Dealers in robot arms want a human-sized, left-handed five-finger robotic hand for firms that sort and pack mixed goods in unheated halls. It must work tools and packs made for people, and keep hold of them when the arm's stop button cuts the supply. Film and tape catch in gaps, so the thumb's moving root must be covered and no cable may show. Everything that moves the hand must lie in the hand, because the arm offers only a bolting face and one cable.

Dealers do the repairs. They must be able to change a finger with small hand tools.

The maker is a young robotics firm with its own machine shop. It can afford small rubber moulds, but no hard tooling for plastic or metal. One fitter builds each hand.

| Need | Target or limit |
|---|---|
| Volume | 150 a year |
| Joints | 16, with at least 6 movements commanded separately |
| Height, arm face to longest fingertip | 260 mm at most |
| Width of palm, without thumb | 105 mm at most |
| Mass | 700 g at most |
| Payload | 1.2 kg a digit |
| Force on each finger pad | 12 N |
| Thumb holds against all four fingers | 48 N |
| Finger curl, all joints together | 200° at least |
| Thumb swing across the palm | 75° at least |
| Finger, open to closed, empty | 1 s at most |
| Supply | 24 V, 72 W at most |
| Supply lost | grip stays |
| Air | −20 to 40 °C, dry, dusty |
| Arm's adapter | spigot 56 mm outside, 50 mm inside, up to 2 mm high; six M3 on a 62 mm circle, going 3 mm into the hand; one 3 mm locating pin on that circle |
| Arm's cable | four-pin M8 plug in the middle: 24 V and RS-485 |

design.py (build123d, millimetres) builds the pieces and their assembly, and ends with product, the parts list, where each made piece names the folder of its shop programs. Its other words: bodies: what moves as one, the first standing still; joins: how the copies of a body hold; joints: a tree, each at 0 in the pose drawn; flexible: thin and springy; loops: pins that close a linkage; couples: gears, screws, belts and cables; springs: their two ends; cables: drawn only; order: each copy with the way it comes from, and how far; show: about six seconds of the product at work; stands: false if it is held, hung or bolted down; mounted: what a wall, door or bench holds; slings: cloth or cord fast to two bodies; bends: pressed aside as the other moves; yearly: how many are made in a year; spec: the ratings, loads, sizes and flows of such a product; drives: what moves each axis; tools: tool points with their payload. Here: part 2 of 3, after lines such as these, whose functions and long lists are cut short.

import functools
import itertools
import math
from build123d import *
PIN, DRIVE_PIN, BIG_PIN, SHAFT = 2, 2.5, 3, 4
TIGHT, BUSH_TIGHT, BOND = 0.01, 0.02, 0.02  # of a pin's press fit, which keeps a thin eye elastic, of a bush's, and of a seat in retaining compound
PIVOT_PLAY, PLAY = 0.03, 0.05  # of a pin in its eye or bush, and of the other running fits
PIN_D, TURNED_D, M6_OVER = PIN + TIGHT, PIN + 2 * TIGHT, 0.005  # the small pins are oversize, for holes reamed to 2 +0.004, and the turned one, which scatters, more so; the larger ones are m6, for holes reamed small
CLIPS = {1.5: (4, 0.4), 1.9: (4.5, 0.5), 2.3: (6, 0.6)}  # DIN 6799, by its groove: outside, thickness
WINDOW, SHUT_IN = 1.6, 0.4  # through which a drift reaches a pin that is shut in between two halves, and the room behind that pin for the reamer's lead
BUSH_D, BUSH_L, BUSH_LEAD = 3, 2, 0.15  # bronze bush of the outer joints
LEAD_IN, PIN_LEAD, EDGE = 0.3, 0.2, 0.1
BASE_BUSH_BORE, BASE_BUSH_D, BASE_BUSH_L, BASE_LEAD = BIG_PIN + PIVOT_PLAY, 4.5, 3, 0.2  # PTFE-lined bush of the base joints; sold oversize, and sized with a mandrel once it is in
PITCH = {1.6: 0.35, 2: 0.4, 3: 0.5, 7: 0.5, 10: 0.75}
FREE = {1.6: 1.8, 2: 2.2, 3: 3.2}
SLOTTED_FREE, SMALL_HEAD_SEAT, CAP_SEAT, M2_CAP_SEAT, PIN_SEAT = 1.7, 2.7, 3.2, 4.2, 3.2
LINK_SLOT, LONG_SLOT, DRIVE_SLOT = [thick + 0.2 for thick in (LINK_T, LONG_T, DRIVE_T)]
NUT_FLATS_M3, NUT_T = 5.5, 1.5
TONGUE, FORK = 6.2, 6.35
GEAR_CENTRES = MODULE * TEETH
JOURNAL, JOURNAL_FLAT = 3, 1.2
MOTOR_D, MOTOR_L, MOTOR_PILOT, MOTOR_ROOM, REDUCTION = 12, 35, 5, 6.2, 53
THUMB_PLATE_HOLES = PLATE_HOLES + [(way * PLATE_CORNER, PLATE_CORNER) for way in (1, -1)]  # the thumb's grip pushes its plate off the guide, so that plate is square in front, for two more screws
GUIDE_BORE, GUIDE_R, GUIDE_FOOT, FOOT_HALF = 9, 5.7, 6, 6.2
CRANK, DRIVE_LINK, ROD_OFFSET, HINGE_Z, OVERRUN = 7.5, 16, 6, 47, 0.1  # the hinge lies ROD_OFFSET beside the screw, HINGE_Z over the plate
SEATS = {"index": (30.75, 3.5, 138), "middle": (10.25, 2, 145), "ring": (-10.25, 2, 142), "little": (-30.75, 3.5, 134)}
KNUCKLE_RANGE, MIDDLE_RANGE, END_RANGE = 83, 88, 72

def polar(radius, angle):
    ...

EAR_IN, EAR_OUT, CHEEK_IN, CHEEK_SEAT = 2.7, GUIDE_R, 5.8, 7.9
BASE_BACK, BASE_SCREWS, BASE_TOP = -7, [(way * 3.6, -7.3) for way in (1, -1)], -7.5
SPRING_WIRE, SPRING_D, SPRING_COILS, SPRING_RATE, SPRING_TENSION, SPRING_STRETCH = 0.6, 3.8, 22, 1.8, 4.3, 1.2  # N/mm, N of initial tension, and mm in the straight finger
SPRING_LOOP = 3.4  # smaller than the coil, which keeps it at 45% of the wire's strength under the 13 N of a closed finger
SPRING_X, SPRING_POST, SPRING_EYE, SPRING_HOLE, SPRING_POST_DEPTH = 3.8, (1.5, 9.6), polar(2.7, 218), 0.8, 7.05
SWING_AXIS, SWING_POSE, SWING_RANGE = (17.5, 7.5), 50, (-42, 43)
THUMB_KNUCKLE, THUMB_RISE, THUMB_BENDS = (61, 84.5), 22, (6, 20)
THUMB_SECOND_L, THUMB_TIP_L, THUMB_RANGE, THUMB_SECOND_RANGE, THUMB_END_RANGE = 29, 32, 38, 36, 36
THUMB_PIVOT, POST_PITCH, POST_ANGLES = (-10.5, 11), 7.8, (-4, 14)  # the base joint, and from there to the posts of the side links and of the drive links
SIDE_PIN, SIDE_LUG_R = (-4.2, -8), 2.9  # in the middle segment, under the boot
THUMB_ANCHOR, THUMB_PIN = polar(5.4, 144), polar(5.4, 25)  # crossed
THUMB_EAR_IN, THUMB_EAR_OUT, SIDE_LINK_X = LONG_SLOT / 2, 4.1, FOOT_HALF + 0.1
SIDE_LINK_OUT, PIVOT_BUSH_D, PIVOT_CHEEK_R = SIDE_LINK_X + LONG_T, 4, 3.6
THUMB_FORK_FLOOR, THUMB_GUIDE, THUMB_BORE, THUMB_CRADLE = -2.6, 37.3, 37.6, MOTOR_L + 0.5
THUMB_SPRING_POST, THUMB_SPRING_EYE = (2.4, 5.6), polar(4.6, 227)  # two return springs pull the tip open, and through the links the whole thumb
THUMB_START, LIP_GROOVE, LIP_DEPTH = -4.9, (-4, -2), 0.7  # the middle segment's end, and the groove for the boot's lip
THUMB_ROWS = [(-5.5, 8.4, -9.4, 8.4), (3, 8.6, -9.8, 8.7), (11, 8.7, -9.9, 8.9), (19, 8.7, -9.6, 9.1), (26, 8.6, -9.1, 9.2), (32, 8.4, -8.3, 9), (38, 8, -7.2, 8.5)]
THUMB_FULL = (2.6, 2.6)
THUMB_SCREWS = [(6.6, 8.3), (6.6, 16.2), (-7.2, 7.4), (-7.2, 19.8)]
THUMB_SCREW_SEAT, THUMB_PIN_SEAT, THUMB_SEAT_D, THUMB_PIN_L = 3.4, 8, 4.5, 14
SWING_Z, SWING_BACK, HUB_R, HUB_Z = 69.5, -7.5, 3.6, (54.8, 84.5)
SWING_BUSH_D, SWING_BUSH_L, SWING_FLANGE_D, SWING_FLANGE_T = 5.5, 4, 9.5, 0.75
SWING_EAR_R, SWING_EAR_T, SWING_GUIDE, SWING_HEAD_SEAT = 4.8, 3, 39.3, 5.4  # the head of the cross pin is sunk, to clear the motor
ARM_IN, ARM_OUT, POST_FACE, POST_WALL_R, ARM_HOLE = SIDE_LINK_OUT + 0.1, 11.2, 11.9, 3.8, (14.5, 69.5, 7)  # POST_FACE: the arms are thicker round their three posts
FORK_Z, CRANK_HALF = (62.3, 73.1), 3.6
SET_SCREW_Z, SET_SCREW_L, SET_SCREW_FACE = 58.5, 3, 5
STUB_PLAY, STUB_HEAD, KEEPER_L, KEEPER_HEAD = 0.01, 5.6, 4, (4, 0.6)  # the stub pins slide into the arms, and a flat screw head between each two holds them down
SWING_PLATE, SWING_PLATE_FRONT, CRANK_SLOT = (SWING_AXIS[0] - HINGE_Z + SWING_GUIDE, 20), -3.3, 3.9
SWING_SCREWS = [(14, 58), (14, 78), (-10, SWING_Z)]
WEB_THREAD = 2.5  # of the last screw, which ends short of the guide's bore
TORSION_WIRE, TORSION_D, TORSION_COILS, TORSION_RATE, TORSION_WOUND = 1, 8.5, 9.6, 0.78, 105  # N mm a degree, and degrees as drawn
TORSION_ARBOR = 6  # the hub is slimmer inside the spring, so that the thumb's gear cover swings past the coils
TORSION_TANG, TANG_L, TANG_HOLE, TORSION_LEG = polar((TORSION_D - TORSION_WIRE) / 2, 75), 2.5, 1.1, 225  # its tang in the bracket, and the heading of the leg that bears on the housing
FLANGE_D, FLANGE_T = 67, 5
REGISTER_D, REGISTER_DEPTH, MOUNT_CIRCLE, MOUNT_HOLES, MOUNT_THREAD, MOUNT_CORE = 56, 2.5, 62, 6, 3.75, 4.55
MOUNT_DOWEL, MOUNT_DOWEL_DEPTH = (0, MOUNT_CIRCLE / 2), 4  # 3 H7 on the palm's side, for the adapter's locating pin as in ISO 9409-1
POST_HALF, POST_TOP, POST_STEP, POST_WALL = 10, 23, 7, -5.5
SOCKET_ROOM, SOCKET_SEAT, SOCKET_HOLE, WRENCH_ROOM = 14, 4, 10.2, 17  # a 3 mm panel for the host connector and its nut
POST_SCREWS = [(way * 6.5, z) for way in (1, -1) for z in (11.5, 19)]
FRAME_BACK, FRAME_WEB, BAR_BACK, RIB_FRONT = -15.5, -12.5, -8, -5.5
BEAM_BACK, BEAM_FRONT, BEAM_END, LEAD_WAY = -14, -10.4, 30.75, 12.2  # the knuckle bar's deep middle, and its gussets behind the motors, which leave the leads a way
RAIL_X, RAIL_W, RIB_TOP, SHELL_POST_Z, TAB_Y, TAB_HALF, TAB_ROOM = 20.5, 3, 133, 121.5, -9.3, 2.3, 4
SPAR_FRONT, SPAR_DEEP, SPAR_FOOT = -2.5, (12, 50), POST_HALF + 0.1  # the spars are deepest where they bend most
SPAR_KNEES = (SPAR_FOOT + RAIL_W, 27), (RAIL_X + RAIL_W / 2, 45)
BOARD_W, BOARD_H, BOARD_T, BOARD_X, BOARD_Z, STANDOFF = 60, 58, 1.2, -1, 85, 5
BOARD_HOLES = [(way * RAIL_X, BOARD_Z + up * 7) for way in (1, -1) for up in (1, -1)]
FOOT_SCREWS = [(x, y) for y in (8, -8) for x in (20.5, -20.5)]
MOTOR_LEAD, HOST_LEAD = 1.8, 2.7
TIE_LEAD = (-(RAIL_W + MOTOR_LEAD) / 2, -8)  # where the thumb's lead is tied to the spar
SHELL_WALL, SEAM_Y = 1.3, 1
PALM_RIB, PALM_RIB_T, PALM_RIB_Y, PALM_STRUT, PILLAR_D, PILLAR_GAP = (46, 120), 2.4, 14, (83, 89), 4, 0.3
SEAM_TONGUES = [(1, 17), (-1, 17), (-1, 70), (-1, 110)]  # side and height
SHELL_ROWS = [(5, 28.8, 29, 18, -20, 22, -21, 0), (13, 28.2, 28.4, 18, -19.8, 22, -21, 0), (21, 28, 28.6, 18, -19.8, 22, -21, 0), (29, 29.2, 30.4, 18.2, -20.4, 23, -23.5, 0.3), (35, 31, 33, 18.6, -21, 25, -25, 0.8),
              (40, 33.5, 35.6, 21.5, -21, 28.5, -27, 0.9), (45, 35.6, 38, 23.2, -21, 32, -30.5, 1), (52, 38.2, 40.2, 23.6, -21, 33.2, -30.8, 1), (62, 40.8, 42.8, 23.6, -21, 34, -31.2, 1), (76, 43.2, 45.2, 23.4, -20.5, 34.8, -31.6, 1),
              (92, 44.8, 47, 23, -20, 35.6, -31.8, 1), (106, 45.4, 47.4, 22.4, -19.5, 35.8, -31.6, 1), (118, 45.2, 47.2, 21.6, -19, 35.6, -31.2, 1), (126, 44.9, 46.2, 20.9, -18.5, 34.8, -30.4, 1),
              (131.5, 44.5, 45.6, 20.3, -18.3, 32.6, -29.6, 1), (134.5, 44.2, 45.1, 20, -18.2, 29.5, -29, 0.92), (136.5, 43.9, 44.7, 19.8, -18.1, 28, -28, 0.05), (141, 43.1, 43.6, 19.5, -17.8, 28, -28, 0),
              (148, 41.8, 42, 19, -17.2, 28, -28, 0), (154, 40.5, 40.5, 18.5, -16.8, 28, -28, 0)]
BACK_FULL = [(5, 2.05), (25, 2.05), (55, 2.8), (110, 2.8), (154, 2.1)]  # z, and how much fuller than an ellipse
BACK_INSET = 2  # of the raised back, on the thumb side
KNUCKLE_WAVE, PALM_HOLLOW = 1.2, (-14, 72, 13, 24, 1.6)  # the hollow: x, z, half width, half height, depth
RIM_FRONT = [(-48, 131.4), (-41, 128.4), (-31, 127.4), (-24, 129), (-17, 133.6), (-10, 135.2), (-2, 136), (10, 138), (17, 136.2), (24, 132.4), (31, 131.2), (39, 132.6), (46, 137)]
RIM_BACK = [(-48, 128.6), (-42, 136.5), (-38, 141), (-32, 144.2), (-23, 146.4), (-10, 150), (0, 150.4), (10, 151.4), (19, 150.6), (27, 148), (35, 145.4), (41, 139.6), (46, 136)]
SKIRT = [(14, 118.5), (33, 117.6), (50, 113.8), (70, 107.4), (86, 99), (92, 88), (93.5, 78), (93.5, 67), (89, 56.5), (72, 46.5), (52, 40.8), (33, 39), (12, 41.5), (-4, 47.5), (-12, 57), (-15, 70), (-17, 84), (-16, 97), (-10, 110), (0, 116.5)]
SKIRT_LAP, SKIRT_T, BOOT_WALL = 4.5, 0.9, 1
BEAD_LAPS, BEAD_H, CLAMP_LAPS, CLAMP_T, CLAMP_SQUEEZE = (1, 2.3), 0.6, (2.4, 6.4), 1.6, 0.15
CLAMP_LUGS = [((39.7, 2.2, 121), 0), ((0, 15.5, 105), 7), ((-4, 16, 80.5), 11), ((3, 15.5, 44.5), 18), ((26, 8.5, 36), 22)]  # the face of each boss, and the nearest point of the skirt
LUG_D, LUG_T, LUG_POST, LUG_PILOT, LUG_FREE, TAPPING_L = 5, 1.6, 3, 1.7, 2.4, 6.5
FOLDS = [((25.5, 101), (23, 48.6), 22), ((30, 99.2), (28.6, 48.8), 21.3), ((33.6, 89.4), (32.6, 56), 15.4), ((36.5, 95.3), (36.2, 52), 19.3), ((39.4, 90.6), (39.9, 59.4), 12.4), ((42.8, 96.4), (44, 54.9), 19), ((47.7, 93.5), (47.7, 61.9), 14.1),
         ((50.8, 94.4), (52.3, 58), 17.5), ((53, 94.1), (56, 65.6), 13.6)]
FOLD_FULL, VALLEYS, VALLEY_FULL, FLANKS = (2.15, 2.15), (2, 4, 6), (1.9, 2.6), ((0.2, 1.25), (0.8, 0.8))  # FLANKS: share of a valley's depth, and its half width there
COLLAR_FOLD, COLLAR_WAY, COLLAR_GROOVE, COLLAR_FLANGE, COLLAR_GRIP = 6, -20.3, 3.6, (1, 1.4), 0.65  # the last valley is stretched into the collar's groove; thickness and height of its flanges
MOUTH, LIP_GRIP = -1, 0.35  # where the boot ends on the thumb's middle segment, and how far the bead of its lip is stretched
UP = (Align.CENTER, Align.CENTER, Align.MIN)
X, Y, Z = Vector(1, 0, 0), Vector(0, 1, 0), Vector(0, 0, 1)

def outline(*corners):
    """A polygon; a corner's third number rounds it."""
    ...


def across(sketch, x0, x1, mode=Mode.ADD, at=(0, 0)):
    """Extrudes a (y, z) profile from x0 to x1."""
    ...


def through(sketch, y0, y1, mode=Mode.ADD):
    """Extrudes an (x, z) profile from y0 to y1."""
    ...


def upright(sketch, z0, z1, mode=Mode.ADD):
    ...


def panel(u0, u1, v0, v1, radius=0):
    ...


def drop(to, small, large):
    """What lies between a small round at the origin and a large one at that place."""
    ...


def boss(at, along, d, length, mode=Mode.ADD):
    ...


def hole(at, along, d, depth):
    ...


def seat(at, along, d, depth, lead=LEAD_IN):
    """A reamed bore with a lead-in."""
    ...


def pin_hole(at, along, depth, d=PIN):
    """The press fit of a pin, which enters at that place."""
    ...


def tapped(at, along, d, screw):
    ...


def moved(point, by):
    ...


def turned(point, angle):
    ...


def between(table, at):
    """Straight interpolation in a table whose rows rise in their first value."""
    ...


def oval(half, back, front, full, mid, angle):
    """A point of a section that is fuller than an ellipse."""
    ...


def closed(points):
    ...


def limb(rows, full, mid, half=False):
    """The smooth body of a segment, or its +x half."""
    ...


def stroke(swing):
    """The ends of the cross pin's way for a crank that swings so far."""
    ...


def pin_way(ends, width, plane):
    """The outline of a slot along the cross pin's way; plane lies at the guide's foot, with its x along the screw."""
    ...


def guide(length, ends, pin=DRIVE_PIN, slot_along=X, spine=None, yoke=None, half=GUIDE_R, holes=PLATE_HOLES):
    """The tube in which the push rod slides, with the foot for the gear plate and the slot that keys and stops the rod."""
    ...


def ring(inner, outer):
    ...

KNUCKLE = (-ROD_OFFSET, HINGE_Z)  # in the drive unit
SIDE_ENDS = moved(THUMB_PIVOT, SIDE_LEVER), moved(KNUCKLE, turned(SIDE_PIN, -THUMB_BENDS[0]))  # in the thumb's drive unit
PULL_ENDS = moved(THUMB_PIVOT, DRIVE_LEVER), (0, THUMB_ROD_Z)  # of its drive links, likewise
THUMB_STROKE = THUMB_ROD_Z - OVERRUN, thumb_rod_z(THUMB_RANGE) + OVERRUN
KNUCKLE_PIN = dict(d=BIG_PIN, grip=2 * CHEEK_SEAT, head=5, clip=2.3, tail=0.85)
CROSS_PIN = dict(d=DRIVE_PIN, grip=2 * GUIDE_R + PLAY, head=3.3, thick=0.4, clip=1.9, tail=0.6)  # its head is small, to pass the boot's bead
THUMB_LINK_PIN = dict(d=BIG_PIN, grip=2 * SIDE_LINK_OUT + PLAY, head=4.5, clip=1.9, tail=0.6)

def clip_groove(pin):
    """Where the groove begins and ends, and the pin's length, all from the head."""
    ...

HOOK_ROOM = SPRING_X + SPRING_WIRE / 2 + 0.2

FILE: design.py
# ---- Thumb
def make_thumb_base():
    foot, (pivot_y, pivot_z) = THUMB_CRADLE - HINGE_Z, THUMB_PIVOT
    with BuildPart() as base:
        spine = panel(-7.5, 2.6, 0, THUMB_GUIDE)  # it carries the pull of the links past the slot, and its sides guide them
        add(guide(THUMB_GUIDE, THUMB_STROKE, BIG_PIN, yoke=spine, half=FOOT_HALF, holes=THUMB_PLATE_HOLES))
        low, high, wide = pivot_y - PIVOT_CHEEK_R, pivot_y + PIVOT_CHEEK_R - 0.2, PIVOT_CHEEK_R
        across(outline((high, pivot_z - 2 * wide, 1), (high, pivot_z + 2 * wide, 1), (low, pivot_z + 0.8 * wide, 3), (low, pivot_z - 0.8 * wide, 3)), -SIDE_LINK_OUT, SIDE_LINK_OUT)  # two cheeks beside the motor
        top = THUMB_GUIDE - HINGE_Z
        neck = [(-4.5, -3, 3), (-3.3, -5.5, 3), (-3.3, -8.4, 3), (-4.5, foot + 1), (-4.5, foot), (2.6, foot), (2.6, top), (0.9, top + 1, 1.6), (0.9, -5.6, 3)]  # between the side links' pin and the segment's front
        across(outline(*neck, (3.7, -1.2, 3), (2.6, 2.8, 2.5), (-3.4, 5.9, 2.5), (-7.1, 4.6, 2)), -THUMB_EAR_OUT, THUMB_EAR_OUT, at=KNUCKLE)
        across(panel(-9, 9, THUMB_FORK_FLOOR, 9), -THUMB_EAR_IN, THUMB_EAR_IN, Mode.SUBTRACT, KNUCKLE)
        hole((0, -GEAR_CENTRES, 0), Z, 2 * MOTOR_ROOM, THUMB_CRADLE)
        upright(panel(-MOTOR_ROOM, MOTOR_ROOM, -2 * GEAR_CENTRES, -GEAR_CENTRES), 0, THUMB_CRADLE, Mode.SUBTRACT)
        hole((0, 0, 0), Z, GUIDE_BORE, THUMB_BORE)
        pin_hole((THUMB_EAR_OUT, *moved(KNUCKLE, THUMB_ANCHOR)), -X, 2 * THUMB_EAR_OUT)  # the cheeks of the middle segment shut this pin in
        for way in (X, -X):
            seat(Vector(0, *KNUCKLE) - way * THUMB_EAR_OUT, way, BASE_BUSH_D, THUMB_EAR_OUT, BASE_LEAD)
            seat(Vector(0, *THUMB_PIVOT) - way * SIDE_LINK_OUT, way, PIVOT_BUSH_D, SIDE_LINK_OUT, BUSH_LEAD)
    return base.part


OIL_HOLES, OIL_HOLE_D = [(5.2, 2.6), (4, THUMB_SECOND_L - 3.4)], 1.2
THUMB_CHEEK_IN, THUMB_PIN_DEPTH = THUMB_EAR_OUT + 0.1, THUMB_PIN_L / 2 + SHUT_IN
THUMB_JOINTS = [((0, 0), BIG_PIN - TIGHT, THUMB_CHEEK_IN), ((0, THUMB_SECOND_L), PIN, FORK / 2)]  # place, hole and inner face of the two pins that the halves shut in
THUMB_SPRING_ENDS = THUMB_SPRING_POST, moved(turned(THUMB_SPRING_EYE, -THUMB_BENDS[1]), (0, THUMB_SECOND_L))  # in the middle segment


def thumb_section(z, outward, angles):
    """Points round the middle segment, so far outside it."""
    half, back, front = between(THUMB_ROWS, z)
    return [Vector(*oval(half + outward, back - outward, front + outward, THUMB_FULL, 0, a), z) for a in angles]


@functools.cache
def thumb_half():
    end, (lug_y, lug_z) = THUMB_SECOND_L, SIDE_PIN
    with BuildPart() as half:
        add(limb(THUMB_ROWS, THUMB_FULL, 0, half=True))
        across(outline((-12, THUMB_START), (12, THUMB_START), (12, end - 9.5), (3.2, end + 3.3, 4), (-12, end + 8.8)), -1, 10, Mode.INTERSECT)
        extrude(Face(Wire.make_circle(15, Plane.XY.offset(LIP_GROOVE[0])), [closed(thumb_section(LIP_GROOVE[0], -LIP_DEPTH, range(7, 360, 15)))]), LIP_GROOVE[1] - LIP_GROOVE[0], dir=Z, mode=Mode.SUBTRACT)
        lug = outline((lug_y - SIDE_LUG_R, THUMB_START), (lug_y - SIDE_LUG_R, lug_z - SIDE_LUG_R, 2.8), (lug_y + 1.5, lug_z - SIDE_LUG_R, 2.8), (3, THUMB_START))
        across(lug, THUMB_CHEEK_IN, FOOT_HALF)  # for the side links' pin
        across(outline((-7, -6), (6.2, -6), (6.2, 1.3, 1.1), (4.6, 2.6), (4.6, 9), (-2, 9), (-2.6, 6.6), (-5.6, 6, 1.5), (-8.1, 4, 2), (-8.1, -1, 1.1), (-7, -2.6)), -1, THUMB_CHEEK_IN, Mode.SUBTRACT)  # for the ears of the base
        across(panel(-5.4, 5.2, 0, 26), -1, LONG_SLOT / 2, Mode.SUBTRACT)  # for the end link
        across(outline((4.6, 2.2, 2.1), (4.6, 21.5, 2.1), (-2, 25.8, 2.1), (-5.8, 25.8, 2.1), (-5.1, 21), (-5.1, 8.5, 2.1)), -1, CHEEK_IN, Mode.SUBTRACT)  # for the return spring
        across(panel(-5.4, -3.1, 23, end + 1.6, 1.1), -1, HOOK_ROOM, Mode.SUBTRACT)  # for its hook
        pin_hole((CHEEK_IN, *THUMB_SPRING_POST), X, SPRING_POST_DEPTH - CHEEK_IN, PIN + PLAY)
        across(outline((-7.4, end - 6.6, 1.6), (12, end - 6.6), (12, 40), (-5.6, 40), (-5.6, end + 2, 2), (-7.4, end - 1, 2)), -1, FORK / 2, Mode.SUBTRACT)  # for the tongue
        pin_hole((FOOT_HALF, *SIDE_PIN), -X, FOOT_HALF, BIG_PIN - TIGHT)
        for at, d, face in THUMB_JOINTS:
            pin_hole((face, *at), X, THUMB_PIN_DEPTH - face, d)
            hole((0, *at), X, WINDOW, THUMB_PIN_SEAT)
        hole((THUMB_PIN_SEAT, 0, end), X, THUMB_SEAT_D, 3)
        hole((THUMB_PIN_SEAT, 0, 0), X, PIN_SEAT, 3)
    return half.part


def make_thumb_middle_near():
    """The half toward the back of the hand, which takes the screw heads."""
    with BuildPart() as half:
        add(mirror(thumb_half(), Plane.YZ, mode=Mode.PRIVATE))
        for y, z in OIL_HOLES:
            hole((0, y, z), -X, OIL_HOLE_D, 10)
        for y, z in THUMB_SCREWS:
            hole((0, y, z), -X, SLOTTED_FREE, 10)
            hole((-THUMB_SCREW_SEAT, y, z), -X, SMALL_HEAD_SEAT, 8)
    return half.part


def make_thumb_middle_far():
    with BuildPart() as half:
        add(thumb_half())
        for y, z in THUMB_SCREWS:
            tapped((0, y, z), X, 1.6, 6 - THUMB_SCREW_SEAT)
    return half.part


def in_thumb_plane(point):
    """A point (y, z) of the thumb's drive unit as (distance from the swing axis, height)."""
    y, z = moved(point, (-KNUCKLE[0], -KNUCKLE[1]))
    return moved(THUMB_KNUCKLE, turned((z, y), THUMB_RISE))


POSTS = [THUMB_PIVOT, SIDE_ENDS[0], PULL_ENDS[0]]  # in the drive unit
KEEPERS = [((y0 + y1) / 2, (z0 + z1) / 2) for (y0, z0), (y1, z1) in zip(POSTS, POSTS[1:])]
SWING_CRANK_ANGLE = -90 - SWING_POSE - sum(SWING_RANGE) / 2  # from the thumb's way; it points to the back at mid swing
SWING_CRANK = polar(CRANK, SWING_CRANK_ANGLE)


def make_swing_bracket():
    """About the swing axis, +x the way that the thumb points."""
    (low, high), (reach, pivot_z), (top_at, top_z), wall = FORK_Z, in_thumb_plane(POSTS[0]), in_thumb_plane(POSTS[-1]), POST_WALL_R
    with BuildPart() as bracket:
        fork = [(-1.5, 3, 0), (0.3, 7.6, 3), (4, ARM_OUT, 3), (17, ARM_OUT, 0), (20, POST_FACE, 0), (reach + 8, POST_FACE, 0), (reach + 8, ARM_IN, 0), (HUB_R, ARM_IN, 2.1)]
        upright(outline(*[c if c[2] else c[:2] for c in fork + [(x, -y, r) for x, y, r in fork[::-1]]]), low, top_z + wall)
        side = outline((-5, low), (reach + wall + 1.5, low, wall), (top_at + wall - 0.9, top_z + wall, wall - 0.3), (top_at - 1.6, top_z + wall, wall - 0.3), (9.5, high, 4), (-5, high))
        through(side, -POST_FACE, POST_FACE, Mode.INTERSECT)
        hole((ARM_HOLE[0], -POST_FACE, ARM_HOLE[1]), Y, ARM_HOLE[2], 2 * POST_FACE)  # to save weight
        boss((0, 0, HUB_Z[0]), Z, 2 * HUB_R, high - HUB_Z[0])
        boss((0, 0, high), Z, TORSION_ARBOR, HUB_Z[1] - high)
        upright(panel(-2, 2, -SET_SCREW_FACE, 0), HUB_Z[0], high)  # rib for the set screw
        with BuildSketch(Plane.XY.offset(SWING_Z - CRANK_HALF)):
            SlotCenterPoint(polar(CRANK / 2, SWING_CRANK_ANGLE), SWING_CRANK, 4.8)
        extrude(amount=2 * CRANK_HALF)
        upright(outline((0, 0), turned((6, 2.1), SWING_CRANK_ANGLE), (1.6, -7.4)), SWING_Z - CRANK_HALF, SWING_Z + CRANK_HALF)  # gusset
        slot = outline(*[turned(p, SWING_CRANK_ANGLE) for p in ((CRANK_SLOT, -12), (11, -12), (11, 12), (CRANK_SLOT, 12))])
        upright(slot, SWING_Z - DRIVE_SLOT / 2, SWING_Z + DRIVE_SLOT / 2, Mode.SUBTRACT)
        seat((0, 0, HUB_Z[1]), -Z, SHAFT + BOND, HUB_Z[1] - HUB_Z[0], BASE_LEAD)  # the shaft slides in, and a set screw holds it
        hole((0, 0, SET_SCREW_Z), -Y, 2, SET_SCREW_FACE)
        hole((*TORSION_TANG, high), -Z, TANG_HOLE, TANG_L + 0.5)
        pin_hole((*SWING_CRANK, SWING_Z - CRANK_HALF), Z, 2 * CRANK_HALF, DRIVE_PIN - TIGHT)
        for way in (Y, -Y):
            for x, z in map(in_thumb_plane, POSTS):
                seat(Vector(x, 0, z) + way * POST_FACE, -way, BIG_PIN + STUB_PLAY, POST_FACE - ARM_IN, PIN_LEAD)
            for x, z in map(in_thumb_plane, KEEPERS):
                hole(Vector(x, 0, z) + way * POST_FACE, -way, 2, POST_FACE - ARM_IN)
    return bracket.part


# The swing drive lies along +x with its motor under the screw.
SWING_UNIT = Location(Plane((SWING_AXIS[0] - HINGE_Z, SWING_AXIS[1] - ROD_OFFSET, SWING_Z), x_dir=Y, z_dir=X))
SWING_STROKE = stroke(SWING_RANGE[1] - SWING_RANGE[0])
SWING_EARS = (HUB_Z[0] - PLAY - SWING_FLANGE_T - SWING_EAR_T, HUB_Z[1] + PLAY + SWING_FLANGE_T)


def make_swing_housing():
    (ax, ay), (left, right) = SWING_AXIS, SWING_PLATE
    length, web, back = SWING_GUIDE, SWING_SCREWS[-1][0] - 2.5 - SWING_UNIT.position.X, SWING_BACK - SWING_UNIT.position.Y
    spine = outline((0, 0), (-GUIDE_R, 0), (-GUIDE_R, web, 2.1), (back, web), (back, length), (0, length))
    with BuildPart() as housing:
        add(SWING_UNIT * guide(length, SWING_STROKE, slot_along=Y, spine=spine))
        extrude(pin_way(SWING_STROKE, CROSS_PIN["head"] + 0.4, Plane(SWING_UNIT.position - Z * SWING_HEAD_SEAT, x_dir=X, z_dir=-Z)), 1, dir=-Z, mode=Mode.SUBTRACT)
        through(panel(left, right, SWING_EARS[0], SWING_EARS[1] + SWING_EAR_T), SWING_BACK, SWING_PLATE_FRONT)
        for z in SWING_EARS:
            upright(outline((left, SWING_BACK), (right, SWING_BACK), (right, SWING_PLATE_FRONT), (ax + 4.55, ay - 1.4), (ax - 4.55, ay + 1.4), (left, SWING_PLATE_FRONT)), z, z + SWING_EAR_T)
            boss((ax, ay, z), Z, 2 * SWING_EAR_R, SWING_EAR_T)
            hole((ax, ay, z), Z, SWING_BUSH_D, SWING_EAR_T)
        hole(SWING_UNIT.position, X, GUIDE_BORE, length)
        for x, z in SWING_SCREWS:
            hole((x, SWING_BACK, z), Y, 2, SWING_PLATE_FRONT - SWING_BACK) if x > left else tapped((x, SWING_BACK, z), Y, 2, WEB_THREAD)
    return housing.part


# ---- Flange, frame and board
def make_wrist_flange():
    with BuildPart() as flange:
        Cylinder(FLANGE_D / 2, FLANGE_T, align=UP)
        chamfer(flange.edges().filter_by(GeomType.CIRCLE), LEAD_IN)
        upright(outline((-POST_HALF, FRAME_WEB, 1), (POST_HALF, FRAME_WEB, 1), (POST_HALF, 9.5, 8), (-POST_HALF, 9.5, 8)), FLANGE_T, POST_TOP)
        upright(panel(-12, 12, POST_WALL, 12), POST_STEP, POST_TOP, Mode.SUBTRACT)
        seat((0, 0, 0), Z, REGISTER_D, REGISTER_DEPTH)
        hole((0, 0, 0), Z, SOCKET_ROOM, SOCKET_SEAT)
        hole((0, 0, 0), Z, SOCKET_HOLE, POST_STEP)
        hole((0, 0, POST_STEP), Z, WRENCH_ROOM, POST_TOP)
        for k in range(MOUNT_HOLES):
            at = (*polar(MOUNT_CIRCLE / 2, k * 360 / MOUNT_HOLES), 0)
            hole(at, Z, 3, MOUNT_THREAD)
            hole(at, Z, 3 - PITCH[3], MOUNT_CORE)
        pin_hole((*MOUNT_DOWEL, 0), Z, MOUNT_DOWEL_DEPTH, BIG_PIN)
        for x, y in FOOT_SCREWS:
            hole((x, y, 0), Z, FREE[2], FLANGE_T)
        for x, z in POST_SCREWS:
            hole((x, FRAME_WEB, z), Y, 3, POST_WALL - FRAME_WEB)
    return flange.part


KNUCKLE_GRIP, SWING_GRIPS, SHELL_GRIP = 3, (4, 4, 8 - WEB_THREAD), 4  # of the frame under its M2 x 8 screws

def make_palm_frame():
    leg, rail = SPAR_FOOT, RAIL_W / 2
    with BuildPart() as frame:
        through(panel(-leg, leg, FLANGE_T, POST_TOP), FRAME_BACK, FRAME_WEB)
        for way in (1, -1):
            spar = [(leg, FLANGE_T), (leg + RAIL_W, FLANGE_T), (*SPAR_KNEES[0], 8), (*SPAR_KNEES[1], 8), (RAIL_X + rail, RIB_TOP), (RAIL_X - rail, RIB_TOP), (RAIL_X - rail, 45.6, 5), (leg, 27.6, 11)]
            through(outline(*[(way * x, *rest) for x, *rest in spar]), FRAME_BACK, SPAR_FRONT)
            through(panel(way * (RAIL_X - 3), way * (RAIL_X + 3), SHELL_POST_Z - 3, RIB_TOP, 1), FRAME_BACK, RIB_FRONT)
        through(panel(-30, 30, 0, SPAR_DEEP[0]), SWING_BACK, 0, Mode.SUBTRACT)
        through(panel(-30, 30, SPAR_DEEP[1], RIB_TOP), RIB_FRONT, 0, Mode.SUBTRACT)
        through(panel(0, SWING_PLATE[1] + 0.2, SWING_EARS[0] - 3, SWING_EARS[1] + SWING_EAR_T + 3, 3), SWING_BACK, 0, Mode.SUBTRACT)  # seat of the swing housing
        for x, z in BOARD_HOLES + SWING_SCREWS:
            boss((x, FRAME_BACK, z), Y, 5 if (x, z) in BOARD_HOLES else 6, SWING_BACK - FRAME_BACK)
        for (x0, z), half in zip(((-RAIL_X, SWING_Z), *SWING_SCREWS[:2]), (rail, rail, 2.4)):  # cross bars, which carry the swing housing
            through(panel(x0, RAIL_X, z - half, z + half), FRAME_BACK, SWING_BACK)
        for x, y, z in SEATS.values():  # the knuckle bar: deep where the fingers twist it
            way, low = math.copysign(1, x), z + MOTOR_L + 0.6 - HINGE_Z
            through(panel(max(x - 13.25, -37.7), min(x + 13.25, 37.7), low, z - 3), BAR_BACK, RIB_FRONT)
            if abs(x) < RAIL_X:
                through(panel(-way * 3, way * RAIL_X, low, z - 3), BEAM_BACK, RIB_FRONT)
                gusset = [(LEAD_WAY, RIB_TOP + 2), (LEAD_WAY, low - 3.6), (RAIL_X - 3, low - 9), (RAIL_X, low - 9), (RAIL_X, RIB_TOP + 2)]
                through(outline(*[(way * u, v) for u, v in gusset]), BEAM_BACK, BEAM_FRONT)
            else:
                through(panel(way * RAIL_X, way * BEAM_END, low, z - 3), BEAM_BACK + 2, RIB_FRONT)
        for way in (1, -1):  # for the back shell's tabs
            through(panel(way * RAIL_X - TAB_ROOM, way * RAIL_X + TAB_ROOM, RIB_TOP, RIB_TOP + 15, 1.6), FRAME_BACK, BAR_BACK, Mode.SUBTRACT)
        for x, y, z in SEATS.values():  # a groove locates each base
            face, low = y + BASE_BACK, z + MOTOR_L + 0.6 - HINGE_Z
            through(panel(x - 7, x + 7, low, z - 3), RIB_FRONT, face + 1)
            through(panel(x - EAR_OUT - 0.03, x + EAR_OUT + 0.03, low, z), face, 0, Mode.SUBTRACT)
            for dx, dz in BASE_SCREWS:
                hole((x + dx, face, z + dz), -Y, FREE[2], 6)
                hole((x + dx, face - KNUCKLE_GRIP, z + dz), -Y, M2_CAP_SEAT, 8)
        for (x, z), face, grip in [(at, SWING_BACK, grip) for at, grip in zip(SWING_SCREWS, SWING_GRIPS)] + [((way * RAIL_X, SHELL_POST_Z), RIB_FRONT, SHELL_GRIP) for way in (1, -1)]:
            hole((x, face, z), -Y, FREE[2], 11)
            hole((x, face - grip, z), -Y, M2_CAP_SEAT, 8)
        for x, z in POST_SCREWS:
            hole((x, FRAME_BACK, z), Y, FREE[3], 3)
        for x, z in BOARD_HOLES:
            tapped((x, FRAME_BACK, z), Y, 2, 3)
        for way in (1, -1):
            tapped((way * RAIL_X, TAB_Y - 1.2, RIB_TOP), -Z, 2, 6)
    return frame.part


def make_control_board():
    with BuildPart() as board:
        with BuildSketch():
            RectangleRounded(BOARD_W, BOARD_H, 2)
            with Locations(*[(x - BOARD_X, z - BOARD_Z) for x, z in BOARD_HOLES]):
                Circle(FREE[2] / 2, mode=Mode.SUBTRACT)
        extrude(amount=BOARD_T)
    return board.part


# ---- Shell
def smooth(cage, loop):
    """Points on the cubic B-spline of a cage, two for each of its points."""
    c = [cage[-1], *cage, *cage[:2]] if loop else [cage[0] * 2 - cage[1], *cage, cage[-1] * 2 - cage[-2], cage[-1]]
    points = [p for k in range(len(cage)) for p in ((c[k] + c[k + 1] * 4 + c[k + 2]) / 6, (c[k] + (c[k + 1] + c[k + 2]) * 23 + c[k + 3]) / 48)]
    return points if loop else points[:-1]


def shell_cage(z, thumb, little, front, back, wide, face, raised):
    """One row of the cage, from the middle of the palm round the thumb side."""
    sides = []
    for way, a in ((1, thumb), (-1, little)):
        lean = min(max((z - 95) / 25, 0), 1) * (way > 0)  # the edge by the index finger is drawn in
        points = [(0.25 * a, front), (0.52 * a, front), (a * (0.82 - 0.085 * lean), front * (0.97 - 0.04 * lean)), (a * (0.99 - 0.055 * lean), front * (0.45 - 0.05 * lean)), (a, -2.5 + 1.5 * (way < 0))]
        full, edge = between(BACK_FULL, z)[0], wide - BACK_INSET * (way > 0)
        plain = lambda x: back * (1 - (x / a) ** full) ** (1 / full)
        points.append(((a + edge + 2) / 2, plain((a + edge + 2) / 2)))
        for x, share, crown in ((edge + 0.5, 0.05, 2), (edge - 0.1, 0.35, 2), (edge - 1, 1, 1.6), (edge * 0.78, 1, 0.8), (edge * 0.52, 1, 0.35), (edge * 0.26, 1, 0.1)):
            slide = (1 - raised) * 4 * (share if x > edge * 0.8 else x / edge * 0.8)  # where nothing is raised, the points spread out
            points.append((x - slide, plain(x - slide) + raised * share * (face + crown - plain(x - slide))))
        sides.append([Vector(way * x, y, z) for x, y in points])
    return [Vector(0, front, z), *sides[0], Vector(0, back + raised * (face - back), z), *sides[1][::-1]]


@functools.cache
def shell_net(inward=0):
    """Rows of points on the shell's outer face, or so far under it."""
    if inward:
        net, rows = shell_net(), []
        for i, row in enumerate(net):
            below, above = net[max(i - 1, 0)], net[min(i + 1, len(net) - 1)]
            normals = [(above[j] - below[j]).cross(row[(j + 1) % len(row)] - row[j - 1]).normalized() for j in range(len(row))]
            rows.append([p - n * inward for p, n in zip(row, normals)])
        columns = [[(p.Z, p.X, p.Y) for p in column] for column in zip(*rows)]
        return [[Vector(*between(column, row[0].Z), row[0].Z) for column in columns] for row in net]
    hx, hz, hw, hh, depth = PALM_HOLLOW

    def relief(p):
        if p.Y > 0:
            return p - Y * depth * math.exp(-(((p.X - hx) / hw) ** 2) - ((p.Z - hz) / hh) ** 2)
        knuckles = math.cos(2 * math.pi * (p.X - SEATS["middle"][0]) / (2 * SEATS["middle"][0])) * min(max((p.Z - 134) / 6, 0), 1)
        return p - Y * KNUCKLE_WAVE * knuckles * min(-p.Y / 10, 1)

    columns = [smooth(list(column), False) for column in zip(*[smooth(shell_cage(*row), True) for row in SHELL_ROWS])]
    return [[relief(p) for p in row] for row in zip(*columns)]


def on_shell(bearing, z, inward=0):
    """The point of the shell at that bearing from +x and that height."""
    row = between([(r[0].Z, *r) for r in shell_net(inward)], z)
    way = Vector(*polar(1, bearing), 0)
    for a, b in zip(row, row[1:] + row[:1]):
        u, v = way.cross(a).Z, way.cross(b).Z
        if u >= 0 > v and a.dot(way) > 0:
            return a + (b - a) * (u / (u - v))


def doubled(points, loop=False):
    """The points, with one more between each two on the curve through them."""
    p = [points[-1], *points, *points[:2]] if loop else [points[0] * 2 - points[1], *points, points[-1] * 2 - points[-2]]
    return [q for k in range(len(p) - 3) for q in (p[k + 1], ((p[k + 1] + p[k + 2]) * 9 - p[k] - p[k + 3]) / 16)] + ([] if loop else [points[-1]])


def skirt(lap, inward):
    """The skirt's edge, drawn in along the shell by lap."""
    points = doubled([Vector(bearing, z) for bearing, z in SKIRT], True)
    out = []
    for k, p in enumerate(points):
        per_degree = (on_shell(p.X + 0.5, p.Y) - on_shell(p.X - 0.5, p.Y)).length
        along = points[(k + 1) % len(points)] - points[k - 1]
        inside = Vector(along.Y, -along.X * per_degree).normalized() * lap
        out.append(on_shell(p.X + inside.X / per_degree, p.Y + inside.Y, inward))
    return out


def band(*loops):
    """Straight faces from loop to loop."""
    return Shell.make_loft([closed(points) for points in loops], ruled=True).faces()


def flowing(*loops):
    """Faces that run smoothly through the loops."""
    fine = [closed(points) for points in zip(*[doubled(doubled(list(column))) for column in zip(*loops)])]
    return [Shell.make_loft(fine[k : k + 5]).face() for k in range(0, len(fine) - 1, 4)]


def above(rim):
    with BuildSketch() as sketch:
        with BuildLine():
            edge = Spline(*rim)
            Polyline(edge @ 1, (rim[-1][0], SHELL_ROWS[-1][0] + 1), (rim[0][0], SHELL_ROWS[-1][0] + 1), edge @ 0)
        make_face()
    return sketch.sketch


@functools.cache
def shell_face(way, inward):
    """The outer face of the back (-1) or of the palm (1), or a face so far under it."""
    columns = range(-11, 12) if way > 0 else range(7, len(shell_net()[0]) - 6)
    return Face.make_surface_from_array_of_points([[row[k] for k in columns] for row in shell_net(inward)], 0.02, min_deg=3)


def stud(at, d, inward):
    """A boss from that place toward the palm, which ends so far under its face."""
    return min(Solid.make_cylinder(d / 2, 15, Plane(at, z_dir=Y)).split(shell_face(1, inward), Keep.ALL), key=lambda solid: solid.center().Y)


def shell_half(rim, way):
    """The wall of the back (-1) or of the palm (1), open at the top and for the thumb."""
    outer, inner = shell_face(way, 0), shell_face(way, SHELL_WALL)
    wall = Solid(Shell([outer, inner, *map(Face.make_surface_from_curves, outer.edges(), inner.edges())])).split(Plane((0, SEAM_Y, 0), z_dir=Y * way))
    add(max(wall.split(band(skirt(SKIRT_LAP, -1), skirt(SKIRT_LAP, SHELL_WALL + 1))[0], Keep.ALL), key=lambda solid: solid.volume))
    through(above(rim), -40, 40, Mode.SUBTRACT)


def shell_foot(y):
    """Two bosses with inserts, for the screws that come up through the flange."""
    for x, at in FOOT_SCREWS:
        if at * y > 0:
            wall = [on_shell(math.degrees(math.atan2(at + side, x)), FLANGE_T + 4, SHELL_WALL / 2) for side in (-0.8, 0.8)]
            boss((x, at, FLANGE_T), Z, 6.2, 7.5)
            upright(outline((x, at - 1), *[(p.X, p.Y) for p in wall], (x, at + 1)), FLANGE_T, FLANGE_T + 7.5)
            hole((x, at, FLANGE_T), Z, 3, 6.2)


def in_wall(x, z, way):
    """How far the middle of the palm's (1) or the back's (-1) wall stands out at that place."""
    return min((on_shell(way * bearing, z, SHELL_WALL / 2) for bearing in range(40, 145)), key=lambda p: abs(p.X - x)).Y


def make_back_shell():
    with BuildPart() as shell:
        shell_half(RIM_BACK, -1)
        shell_foot(-1)
        heads = FRAME_BACK - STANDOFF - BOARD_T - 2 - PILLAR_GAP
        for x, z in BOARD_HOLES:  # under a hand's push these pillars land on the board's screws
            boss((x, heads, z), -Y, PILLAR_D, heads - in_wall(x, z, -1))
        for way in (1, -1):  # tabs that are screwed down on the frame's ribs
            x = way * RAIL_X
            across(outline((TAB_Y + 1.2, RIB_TOP), (TAB_Y + 1.2, RIB_TOP + 2), (-13.5, RIB_TOP + 2), (-13.5, 137), (-16, 137), (-23.5, 134.2), (-23.5, RIB_TOP)), x - TAB_HALF, x + TAB_HALF)
            hole((x, TAB_Y - 1.2, RIB_TOP), Z, FREE[2], 2)
    return shell.part


def make_palm_shell():
    with BuildPart() as shell:
        shell_half(RIM_FRONT, 1)
        shell_foot(1)
        for way in (1, -1):  # posts that reach between the drives to the frame
            x = way * RAIL_X
            boss((x, RIB_FRONT, SHELL_POST_Z), Y, 6, 8)
            boss((x, RIB_FRONT, SHELL_POST_Z), Y, 5, in_wall(x, SHELL_POST_Z, 1) - RIB_FRONT)
            hole((x, RIB_FRONT, SHELL_POST_Z), Y, 3, 5.5)
        (low, high), (under, over) = PALM_RIB, PALM_STRUT  # a rib, whose strut leads the grip into the frame
        wall = [(in_wall(-RAIL_X, z, 1), z) for z in (low + (high - low) * k / 8 for k in range(9))]
        rib = outline(*wall, (PALM_RIB_Y, high), (PALM_RIB_Y, over, 4), (RIB_FRONT + 0.2, over), (RIB_FRONT + 0.2, under), (PALM_RIB_Y, under, 4), (PALM_RIB_Y, low + 10))
        across(rib, -RAIL_X - PALM_RIB_T / 2, -RAIL_X + PALM_RIB_T / 2)
        for (x, y, z), k in CLAMP_LUGS:  # for the screws of the boot's clamp ring
            add(stud((x, y, z), LUG_D, SHELL_WALL / 2))
            hole((x, y, z), Y, LUG_PILOT, TAPPING_L - LUG_T + 0.6)
        for way, z in SEAM_TONGUES:  # they lead the back shell in and keep the seam flush
            tongue = [(-0.6, -3), (-0.25, -2), (-0.25, 0), (0.4, 0), (0, 3), (-1.4, 3), (-1.4, -3)]
            loft([Plane.XY.offset(at) * outline(*[(on_shell(90 - 90 * way, at, SHELL_WALL).X + way * x, SEAM_Y + y) for x, y in tongue]).face() for at in (z - 3, z + 3)], ruled=True)
    return shell.part


# ---- Boot
THUMB_PLANE = Pos(*SWING_AXIS) * Rot(0, 0, SWING_POSE)
bent = lambda angle: Rot(-angle, 0, 0)
THUMB_UNIT = THUMB_PLANE * Location(Plane((THUMB_KNUCKLE[0], 0, THUMB_KNUCKLE[1]), x_dir=Y, z_dir=(polar(1, THUMB_RISE)[0], 0, polar(1, THUMB_RISE)[1]))) * Pos(0, -KNUCKLE[0], -KNUCKLE[1])
THUMB_SECOND = THUMB_UNIT * Pos(0, *KNUCKLE) * bent(THUMB_BENDS[0])
THUMB_END = THUMB_SECOND * Pos(0, 0, THUMB_SECOND_L) * bent(THUMB_BENDS[1])


def spot(frame, *point):
    return (frame * Pos(*point)).position


@functools.cache
def boot_loops():
    """The boot's outer face from the skirt's edge to the mouth, its inner face the same way, the groove that grips the shell, and the lip with its bead."""
    count = 2 * len(SKIRT)
    angles = [(k - 1) * 360 / count for k in range(count)]

    def fold(top, bottom, half, full):
        centre, up = (Vector(*top) + Vector(*bottom)) / 2, (Vector(*top) - Vector(*bottom)) / 2
        points = [oval(half, -up.length, up.length, full, 0, 90 - a) for a in angles]
        return [spot(THUMB_PLANE, (p := centre + up.normalized() * v).X, w, p.Y) for w, v in points]

    def flank(crest, floor, share, gap):
        return [p + reach * ((q - p).dot(reach) + gap) for p, q in zip(mix(crest, floor, share), floor)]

    def lining(before, loop, after):
        """The loop, a wall's thickness further in."""
        along = [(p - a).normalized() + (b - p).normalized() for a, p, b in zip(before, loop, after)]
        return [p + (loop[(k + 1) % count] - loop[k - 1]).cross(along[k]).normalized() * BOOT_WALL for k, p in enumerate(loop)]

    lip = lambda z, outward: [spot(THUMB_SECOND, *p) for p in thumb_section(z, outward, [90 - a for a in angles])]
    mix = lambda a, b, share: [p + (q - p) * share for p, q in zip(a, b)]
    reach, loops = Vector(*polar(1, SWING_POSE)), [fold(*row, VALLEY_FULL if k in VALLEYS else FOLD_FULL) for k, row in enumerate(FOLDS)]
    folds = []
    for k, loop in enumerate(loops):
        down, up = [[flank(loops[k + way], loop, share, way * gap) for share, gap in FLANKS if k in VALLEYS] for way in (-1, 1)]
        folds += [*down, loop, *up[::-1]]
    root, under = skirt(SKIRT_LAP + 1.2, -SKIRT_T - 0.6), skirt(SKIRT_LAP + 2, 0.3)
    outer = [skirt(0, -SKIRT_T), root, mix(root, folds[0], 0.5), *folds, mix(folds[-1], lip(MOUTH, BOOT_WALL), 0.5), lip(MOUTH, BOOT_WALL)]
    inner = [lining(*outer[k - 1 : k + 2]) for k in range(3, len(outer) - 2)]
    back, front = LIP_GROOVE[0] + PLAY, LIP_GROOVE[1] - PLAY
    inner = [under, mix(under, inner[0], 0.5), *inner, lip(back, 0.2)]
    mouth = [outer[-1], lip(MOUTH, 0), lip(front, 0), lip(front, -LIP_DEPTH - LIP_GRIP), lip(back, -LIP_DEPTH - LIP_GRIP), inner[-1]]
    grip = SHELL_WALL + 0.05
    (rim, neck), flange = BEAD_LAPS, grip + SKIRT_T
    section = [(0, 0.05), (SKIRT_LAP, 0.05), (SKIRT_LAP, grip), (rim, grip), (rim, flange + BEAD_H), (neck, flange + BEAD_H), (neck, flange), (SKIRT_LAP + 2, flange)]
    groove = [outer[0], *[skirt(*corner) for corner in section], under]
    return outer, inner, groove, mouth


def make_thumb_boot():
    outer, inner, groove, mouth = boot_loops()
    with BuildPart() as boot:
        add(Solid(Shell([*flowing(*outer), *band(*mouth), *flowing(*inner), *band(*groove)])))
    return boot.part


def make_boot_clamp():
    """Screwed into the palm shell. The back shell's edge slides into the groove that it backs, so that shell comes off alone."""
    face = SHELL_WALL + 0.05 + SKIRT_T - CLAMP_SQUEEZE
    loops = [skirt(lap, depth) for lap, depth in ((CLAMP_LAPS[0], face), (CLAMP_LAPS[1], face), (CLAMP_LAPS[1], face + CLAMP_T), (CLAMP_LAPS[0], face + CLAMP_T))]
    middle = skirt(sum(CLAMP_LAPS) / 2, face + CLAMP_T / 2)
    with BuildPart() as clamp:
        add(Solid(Shell(band(*loops, loops[0]))))
        for (x, y, z), k in CLAMP_LUGS:
            root = middle[k]
            through(Pos(x, z) * drop((root.X - x, root.Z - z), LUG_D, LUG_POST), y - LUG_T, y)
            boss((x, y - LUG_T, z), Y, LUG_D, LUG_T)
            add(stud((root.X, y - LUG_T, root.Z), LUG_POST, face + CLAMP_T / 2))
            hole((x, y, z), -Y, LUG_FREE, LUG_T)
        x, y, z = SEATS["index"]
        hole((x, y + ROD_OFFSET, z), -Z, 2 * GUIDE_R + 0.3, HINGE_Z)  # for the index finger's guide
        head_way = pin_way(stroke(KNUCKLE_RANGE), CROSS_PIN["head"] + 0.8, Plane((x, y + ROD_OFFSET, z - HINGE_Z), x_dir=Z, z_dir=X))
        extrude(head_way, GUIDE_R + CROSS_PIN["thick"] + 0.4, mode=Mode.SUBTRACT)  # and for the head of its cross pin
    return clamp.part


def make_boot_collar():
    """In the thumb's upright plane. It steadies the motor's end and keeps the boot off the links, and the last valley lies in its groove."""
    (at, top), (_, bottom), half = FOLDS[COLLAR_FOLD]
    unit, (thick, rise) = THUMB_PLANE.inverse() * THUMB_UNIT, COLLAR_FLANGE
    start = at - COLLAR_GROOVE / 2
    pin_end = clip_groove(THUMB_LINK_PIN)[2] - THUMB_LINK_PIN["grip"] / 2
    windows = [panel(-SIDE_LINK_OUT - 0.9, SIDE_LINK_OUT + 0.9, -GEAR_CENTRES - 0.6, 3.1, 1), panel(-pin_end - 0.3, pin_end + 0.3, -1.8, 1.8, 1), panel(-4.4, 4.4, -14, 1), panel(-1.2, 1.2, COLLAR_WAY, -14, 1)]
    with BuildPart() as collar:
        for x, length, flange in ((start - thick, thick, rise), (start, COLLAR_GROOVE, 0), (start + COLLAR_GROOVE, thick, rise)):
            out = COLLAR_GRIP + flange  # it runs out toward the top, where the valley is shallow
            rim = [Vector(x, *oval(half - BOOT_WALL + out, bottom + BOOT_WALL - out, top - BOOT_WALL + out / 4, VALLEY_FULL, (top + bottom) / 2, a)) for a in range(0, 360, 15)]
            extrude(Face(closed(rim)), length, dir=X)
        for cut in (ring(0.1, 2 * GUIDE_R + 0.25), Pos(0, -GEAR_CENTRES) * ring(0.1, MOTOR_D + 0.25), *windows):
            extrude(unit * cut, HINGE_Z, mode=Mode.SUBTRACT)
        extrude(unit * Pos(0, 0, THUMB_GUIDE - 0.5) * panel(-3.2, 3.2, 0, 12), 6, mode=Mode.SUBTRACT)  # over the guide it would end in a feather edge
    return collar.part


# ---- Bought parts
def make_cap_screw(d, length):
    with BuildPart() as screw:
        Cylinder({1.6: 3, 2: 3.8}[d] / 2, d, align=UP)
        boss((0, 0, 0), -Z, d, length)
        with BuildSketch(Plane.XY.offset(d)):
            RegularPolygon(0.75, 6, major_radius=False)
        extrude(amount=-0.55 * d, mode=Mode.SUBTRACT)
    return screw.part


def make_button_screw():
    with BuildPart() as screw:
        with BuildSketch(Plane.XZ):
            Polygon((0, -8), (1.5, -8), (1.5, 0), (2.85, 0), (2.85, 0.25), (2.6, 0.66), (1.2, 1.65), (0, 1.65), align=None)
        revolve(axis=Axis.Z)
        with BuildSketch(Plane.XY.offset(1.65)):
            RegularPolygon(1, 6, major_radius=False)
        extrude(amount=-1, mode=Mode.SUBTRACT)
    return screw.part


def make_slotted_screw(length):
    with BuildPart() as screw:
        Cylinder(1.25, 0.9, align=UP)
        fillet(screw.edges().group_by(Axis.Z)[-1], 0.3)
        upright(panel(-2, 2, -0.2, 0.2), 0.45, 1, Mode.SUBTRACT)
        boss((0, 0, 0), -Z, 1.6, length)
        chamfer(screw.edges().group_by(Axis.Z)[0], 0.2)
    return screw.part


def make_keeper_screw():
    with BuildPart() as screw:
        Cylinder(KEEPER_HEAD[0] / 2, KEEPER_HEAD[1], align=UP)
        fillet(screw.edges().group_by(Axis.Z)[-1], 0.3)
        boss((0, 0, 0), -Z, 2, KEEPER_L)
        for cross in (panel(-0.8, 0.8, -0.2, 0.2), panel(-0.2, 0.2, -0.8, 0.8)):
            upright(cross, -0.3, 1, Mode.SUBTRACT)
    return screw.part


def make_tapping_screw():
    with BuildPart() as screw:
        with BuildSketch(Plane.XZ):
            Polygon((0, -TAPPING_L), (0.2, -TAPPING_L), (1.1, 1.76 - TAPPING_L), (1.1, 0), (2.1, 0), (2.1, 1.06), (1.4, 1.83), (0, 1.83), align=None)
        revolve(axis=Axis.Z)
        for cross in (panel(-1, 1, -0.25, 0.25), panel(-0.25, 0.25, -1, 1)):
            upright(cross, 0.85, 2, Mode.SUBTRACT)
    return screw.part


def make_dowel(d, length):
    with BuildPart() as pin:
        Cylinder((d + {PIN: TIGHT, SHAFT: 0}.get(d, M6_OVER)) / 2, length, align=UP)
        chamfer(pin.edges().filter_by(GeomType.CIRCLE), d / 10)
    return pin.part


def make_return_spring(ends):
    """Along z from the middle of its post; the long hook points to -x."""
    coil_r, loop_r, length = (SPRING_D - SPRING_WIRE) / 2, (SPRING_LOOP - SPRING_WIRE) / 2, math.dist(*ends)
    loop_at = (SPRING_LOOP - 2 * SPRING_WIRE - PIN_D) / 2
    first = loop_at + loop_r
    last = first + (SPRING_COILS + 1) * SPRING_WIRE + SPRING_STRETCH
    with BuildPart() as spring:
        with Locations(Plane((0, 0, loop_at), z_dir=X)):
            Torus(loop_r, SPRING_WIRE / 2)
        upright(ring(SPRING_D - 2 * SPRING_WIRE, SPRING_D), first, last)
        for z, along in ((first, X), (last, Y)):  # each end of the coil turns in to the axis
            boss((0, 0, z), along, 0.9 * SPRING_WIRE, coil_r)
        with BuildLine(mode=Mode.PRIVATE) as hook:
            FilletPolyline((0, 0, last - SPRING_WIRE), (0, 0, length), (LONG_SLOT / 2 + 0.2 - SPRING_X, 0, length), radius=1.5 * SPRING_WIRE)
        with BuildSketch(Plane.XY.offset(last - SPRING_WIRE)):
            Circle(SPRING_WIRE / 2)
        sweep(path=hook.line)
    return spring.part


def torsion_leg():
    """The corners of the leg whose foot lies on the swing housing, about the swing axis."""
    start, z = polar((TORSION_D - TORSION_WIRE) / 2, TORSION_LEG + 90), FORK_Z[1] + (TORSION_COILS + 0.5) * TORSION_WIRE
    face = SWING_PLATE_FRONT - SWING_AXIS[1] + TORSION_WIRE / 2
    knee = moved(start, polar((face - start[1]) / polar(1, TORSION_LEG)[1], TORSION_LEG))
    return [(*start, z), (*knee, z), (knee[0] - 2, face, z)]


def make_swing_spring():
    with BuildPart() as spring:
        upright(ring(TORSION_D - 2 * TORSION_WIRE, TORSION_D), FORK_Z[1], FORK_Z[1] + (TORSION_COILS + 1.1) * TORSION_WIRE)
        boss((*turned(TORSION_TANG, SWING_POSE), FORK_Z[1]), -Z, 0.98 * TORSION_WIRE, TANG_L)
        with BuildLine(mode=Mode.PRIVATE) as leg:
            FilletPolyline(*torsion_leg(), radius=1.5 * TORSION_WIRE)
        with BuildSketch(Plane(leg.line @ 0, z_dir=leg.line % 0)):
            Circle(0.98 * TORSION_WIRE / 2)
        sweep(path=leg.line)
    return spring.part


def make_set_screw():
    with BuildPart() as screw:
        boss((0, 0, 0), -Z, 2, SET_SCREW_L)
        chamfer(screw.edges().group_by(Axis.Z)[0], 0.25)
        with BuildSketch():
            RegularPolygon(0.45, 6, major_radius=False)
        extrude(amount=-1.2, mode=Mode.SUBTRACT)
    return screw.part


def make_clip(groove):
    outside, thick = CLIPS[groove]
    with BuildPart() as clip:
        upright(ring(groove, outside), 0, thick)
        upright(panel(0, outside, -0.42 * groove, 0.42 * groove), 0, thick, Mode.SUBTRACT)
    return clip.part


def hexagon(across_flats, height):
    with BuildPart() as body:
        with BuildSketch():
            RegularPolygon(across_flats / 2, 6, major_radius=False)
        extrude(amount=height)
    return body.part


def make_nut():
    with BuildPart() as nut:
        add(hexagon(NUT_FLATS_M3, NUT_T))
        hole((0, 0, 0), Z, JOURNAL, NUT_T)
    return nut.part


def make_standoff():
    with BuildPart() as standoff:
        add(hexagon(4, STANDOFF))
        hole((0, 0, STANDOFF), -Z, 2, 3.5)
        boss((0, 0, 0), -Z, 2, 3)
    return standoff.part


def make_insert():
    with BuildPart() as insert:
        upright(ring(2, 3), -4, 0)
    return insert.part


def make_host_connector():
    """M8 A-coded panel socket to IEC 61076-2-104, which takes the arm's cable plug."""
    with BuildPart() as socket:
        Cylinder(6.5, 3, align=UP)
        boss((0, 0, 0), -Z, 10, 12)
        upright(ring(5.4, 8), -4, 3, Mode.SUBTRACT)
        for angle in (45, 135, 225, 315):
            hole((*polar(1.75, angle), 3), -Z, 1, 7)
            boss((*polar(1.75, angle), -12), -Z, 1.4, 3)
    return socket.part


def make_host_connector_nut():
    with BuildPart() as nut:
        with BuildSketch(Plane.XY.offset(-4.5)):
            RegularPolygon(6, 6, major_radius=False)
            Circle(5.04, mode=Mode.SUBTRACT)
        extrude(amount=2.5)
    return nut.part


def make_cable_tie():
    """Drawn round the thumb-side spar and the thumb's lead, which lies toward -x."""
    half, lead_at = RAIL_W / 2, TIE_LEAD[1]
    with BuildPart() as tie:
        bundle = outline((half, FRAME_BACK), (half, SPAR_FRONT), (-half, SPAR_FRONT), (-half - MOTOR_LEAD, lead_at + 0.8), (-half - MOTOR_LEAD, lead_at - 0.8), (-half, FRAME_BACK))
        upright(offset(bundle, 1, mode=Mode.PRIVATE), -1.25, 1.25)
        upright(panel(-2.5, 2.5, SPAR_FRONT, SPAR_FRONT + 3.6, 1), -2.35, 2.35)
        upright(bundle, -3, 3, Mode.SUBTRACT)
    return tie.part


def make_socket(size):
    """A side-entry board socket; its mouth is at y = 0 and faces +y."""
    wide, deep, high, (plug_w, plug_l, plug_h), entry = size
    with BuildPart() as socket:
        upright(panel(-wide / 2, wide / 2, -deep, 0), 0, high)
        through(panel(-plug_w / 2, plug_w / 2, (high - plug_h) / 2, (high + plug_h) / 2), -entry, 0, Mode.SUBTRACT)
        through(panel(-1, 1, high / 2, high), -entry, 0, Mode.SUBTRACT)  # keyway
    return socket.part


def make_plug(size):
    wide, deep, high, (plug_w, plug_l, plug_h), entry = size
    with BuildPart() as plug:
        through(panel(-plug_w / 2, plug_w / 2, (high - plug_h) / 2, (high + plug_h) / 2), -entry, plug_l - entry)
        through(panel(-0.9, 0.9, high / 2, high), -entry, plug_l - entry)
    return plug.part


# ---- Putting it together: each copy with its body and place, the joins, the joints and the order
COPIES, JOINS, JOINTS, LOOPS, COUPLES, DRIVES, SPRINGS, ORDER, TOOLS = {}, [], [], [], [], [], [], [], []
HAND = Location()


def fit(piece, body, place, *held_in, by="press"):
    COPIES.setdefault(piece, []).append((body, place))
    name = f"{piece}-{len(COPIES[piece])}"
    JOINS.extend([name, other, by] for other in held_in)
    return name


def places(piece):
    return [place for body, place in COPIES[piece]]


def xyz(frame, *point):
    return [round(v, 4) for v in spot(frame, *point)]


def heading(frame, way):
    return [round(v, 5) for v in spot(frame, *way) - frame.position]


def axial(frame, at, along):
    return frame * Location(Plane(at, z_dir=along))


def put(frame, way, travel, *copies):
    return {"put": list(copies), "from": heading(frame, way), "travel": travel}


def group(name, first, *steps):
    ORDER.append({"group": name, "steps": [{"put": first}, *steps]})
    return "@" + name


def dowel(d, length, body, frame, at, *pressed_into, shift=0):
    return fit(f"Dowel pin {d}x{length}", body, axial(frame, (shift - length / 2, *at), X), *pressed_into)


def clipped(piece, pin, body, frame, at, *pressed_into, way=X, side=-Y, head=None):
    """The steps that fit a pin with its head toward way, and push its clip on from the side."""
    (start, end, length), seat_at = clip_groove(pin), Vector(0, *at) + way * (head or pin["grip"] / 2)
    clip = fit("Clip" if pin is KNUCKLE_PIN else f"Clip {pin['clip']}", body, frame * Location(Plane(seat_at - way * start, x_dir=-side, z_dir=-way)))
    return [put(frame, way, round(length + 1), fit(piece, body, axial(frame, seat_at, way), *pressed_into)), put(frame, side, 6, clip)]

def riveted(piece, sizes, body, frame, at, through_copy):
    return put(frame, X, round(sizes["grip"] + 4), fit(piece, body, axial(frame, (sizes["grip"] / 2, *at), X), through_copy, by="stake"))


def return_springs(piece, frame, ends, bodies):
    """A pair of springs from a post in the first body to the tongue of the second, and the steps that hook them in."""
    steps = []
    for way in (1, -1):
        post, eye = [Vector(way * SPRING_X, *end) for end in ends]
        spring = fit(piece, bodies[0], frame * Location(Plane(post, x_dir=X * way, z_dir=eye - post)))
        SPRINGS.append({"copy": spring, "from": [bodies[0], xyz(frame, *post)], "to": [bodies[1], xyz(frame, *eye)]})
        steps.append(put(frame, X * way, 6, spring))
    return steps


def bushes(piece, body, frame, at, x, pressed_into):
    """A pair of bushes, from x outward, and the steps that press them in."""
    return [put(frame, way, 5, fit(piece, body, axial(frame, Vector(0, *at) + way * x, way), pressed_into)) for way in (X, -X)]


def hinge(name, on, moves, frame, at, **more):
    JOINTS.append({"name": name, "type": "hinge", "on": on, "moves": moves, "at": xyz(frame, 0, *at), "axis": heading(frame, -X), **more})


def coupler(piece, name, frame, ends, bodies, x):
    """A flat link between two pins, each on one of the bodies."""
    a, b = ends
    hinge(name, bodies[0], name, frame, a)
    LOOPS.append({"between": [name, bodies[1]], "at": xyz(frame, 0, *b), "axis": heading(frame, X)})
    return fit(piece, name, frame * Location(Plane((x, *a), x_dir=(0, b[0] - a[0], b[1] - a[1]), z_dir=X)))
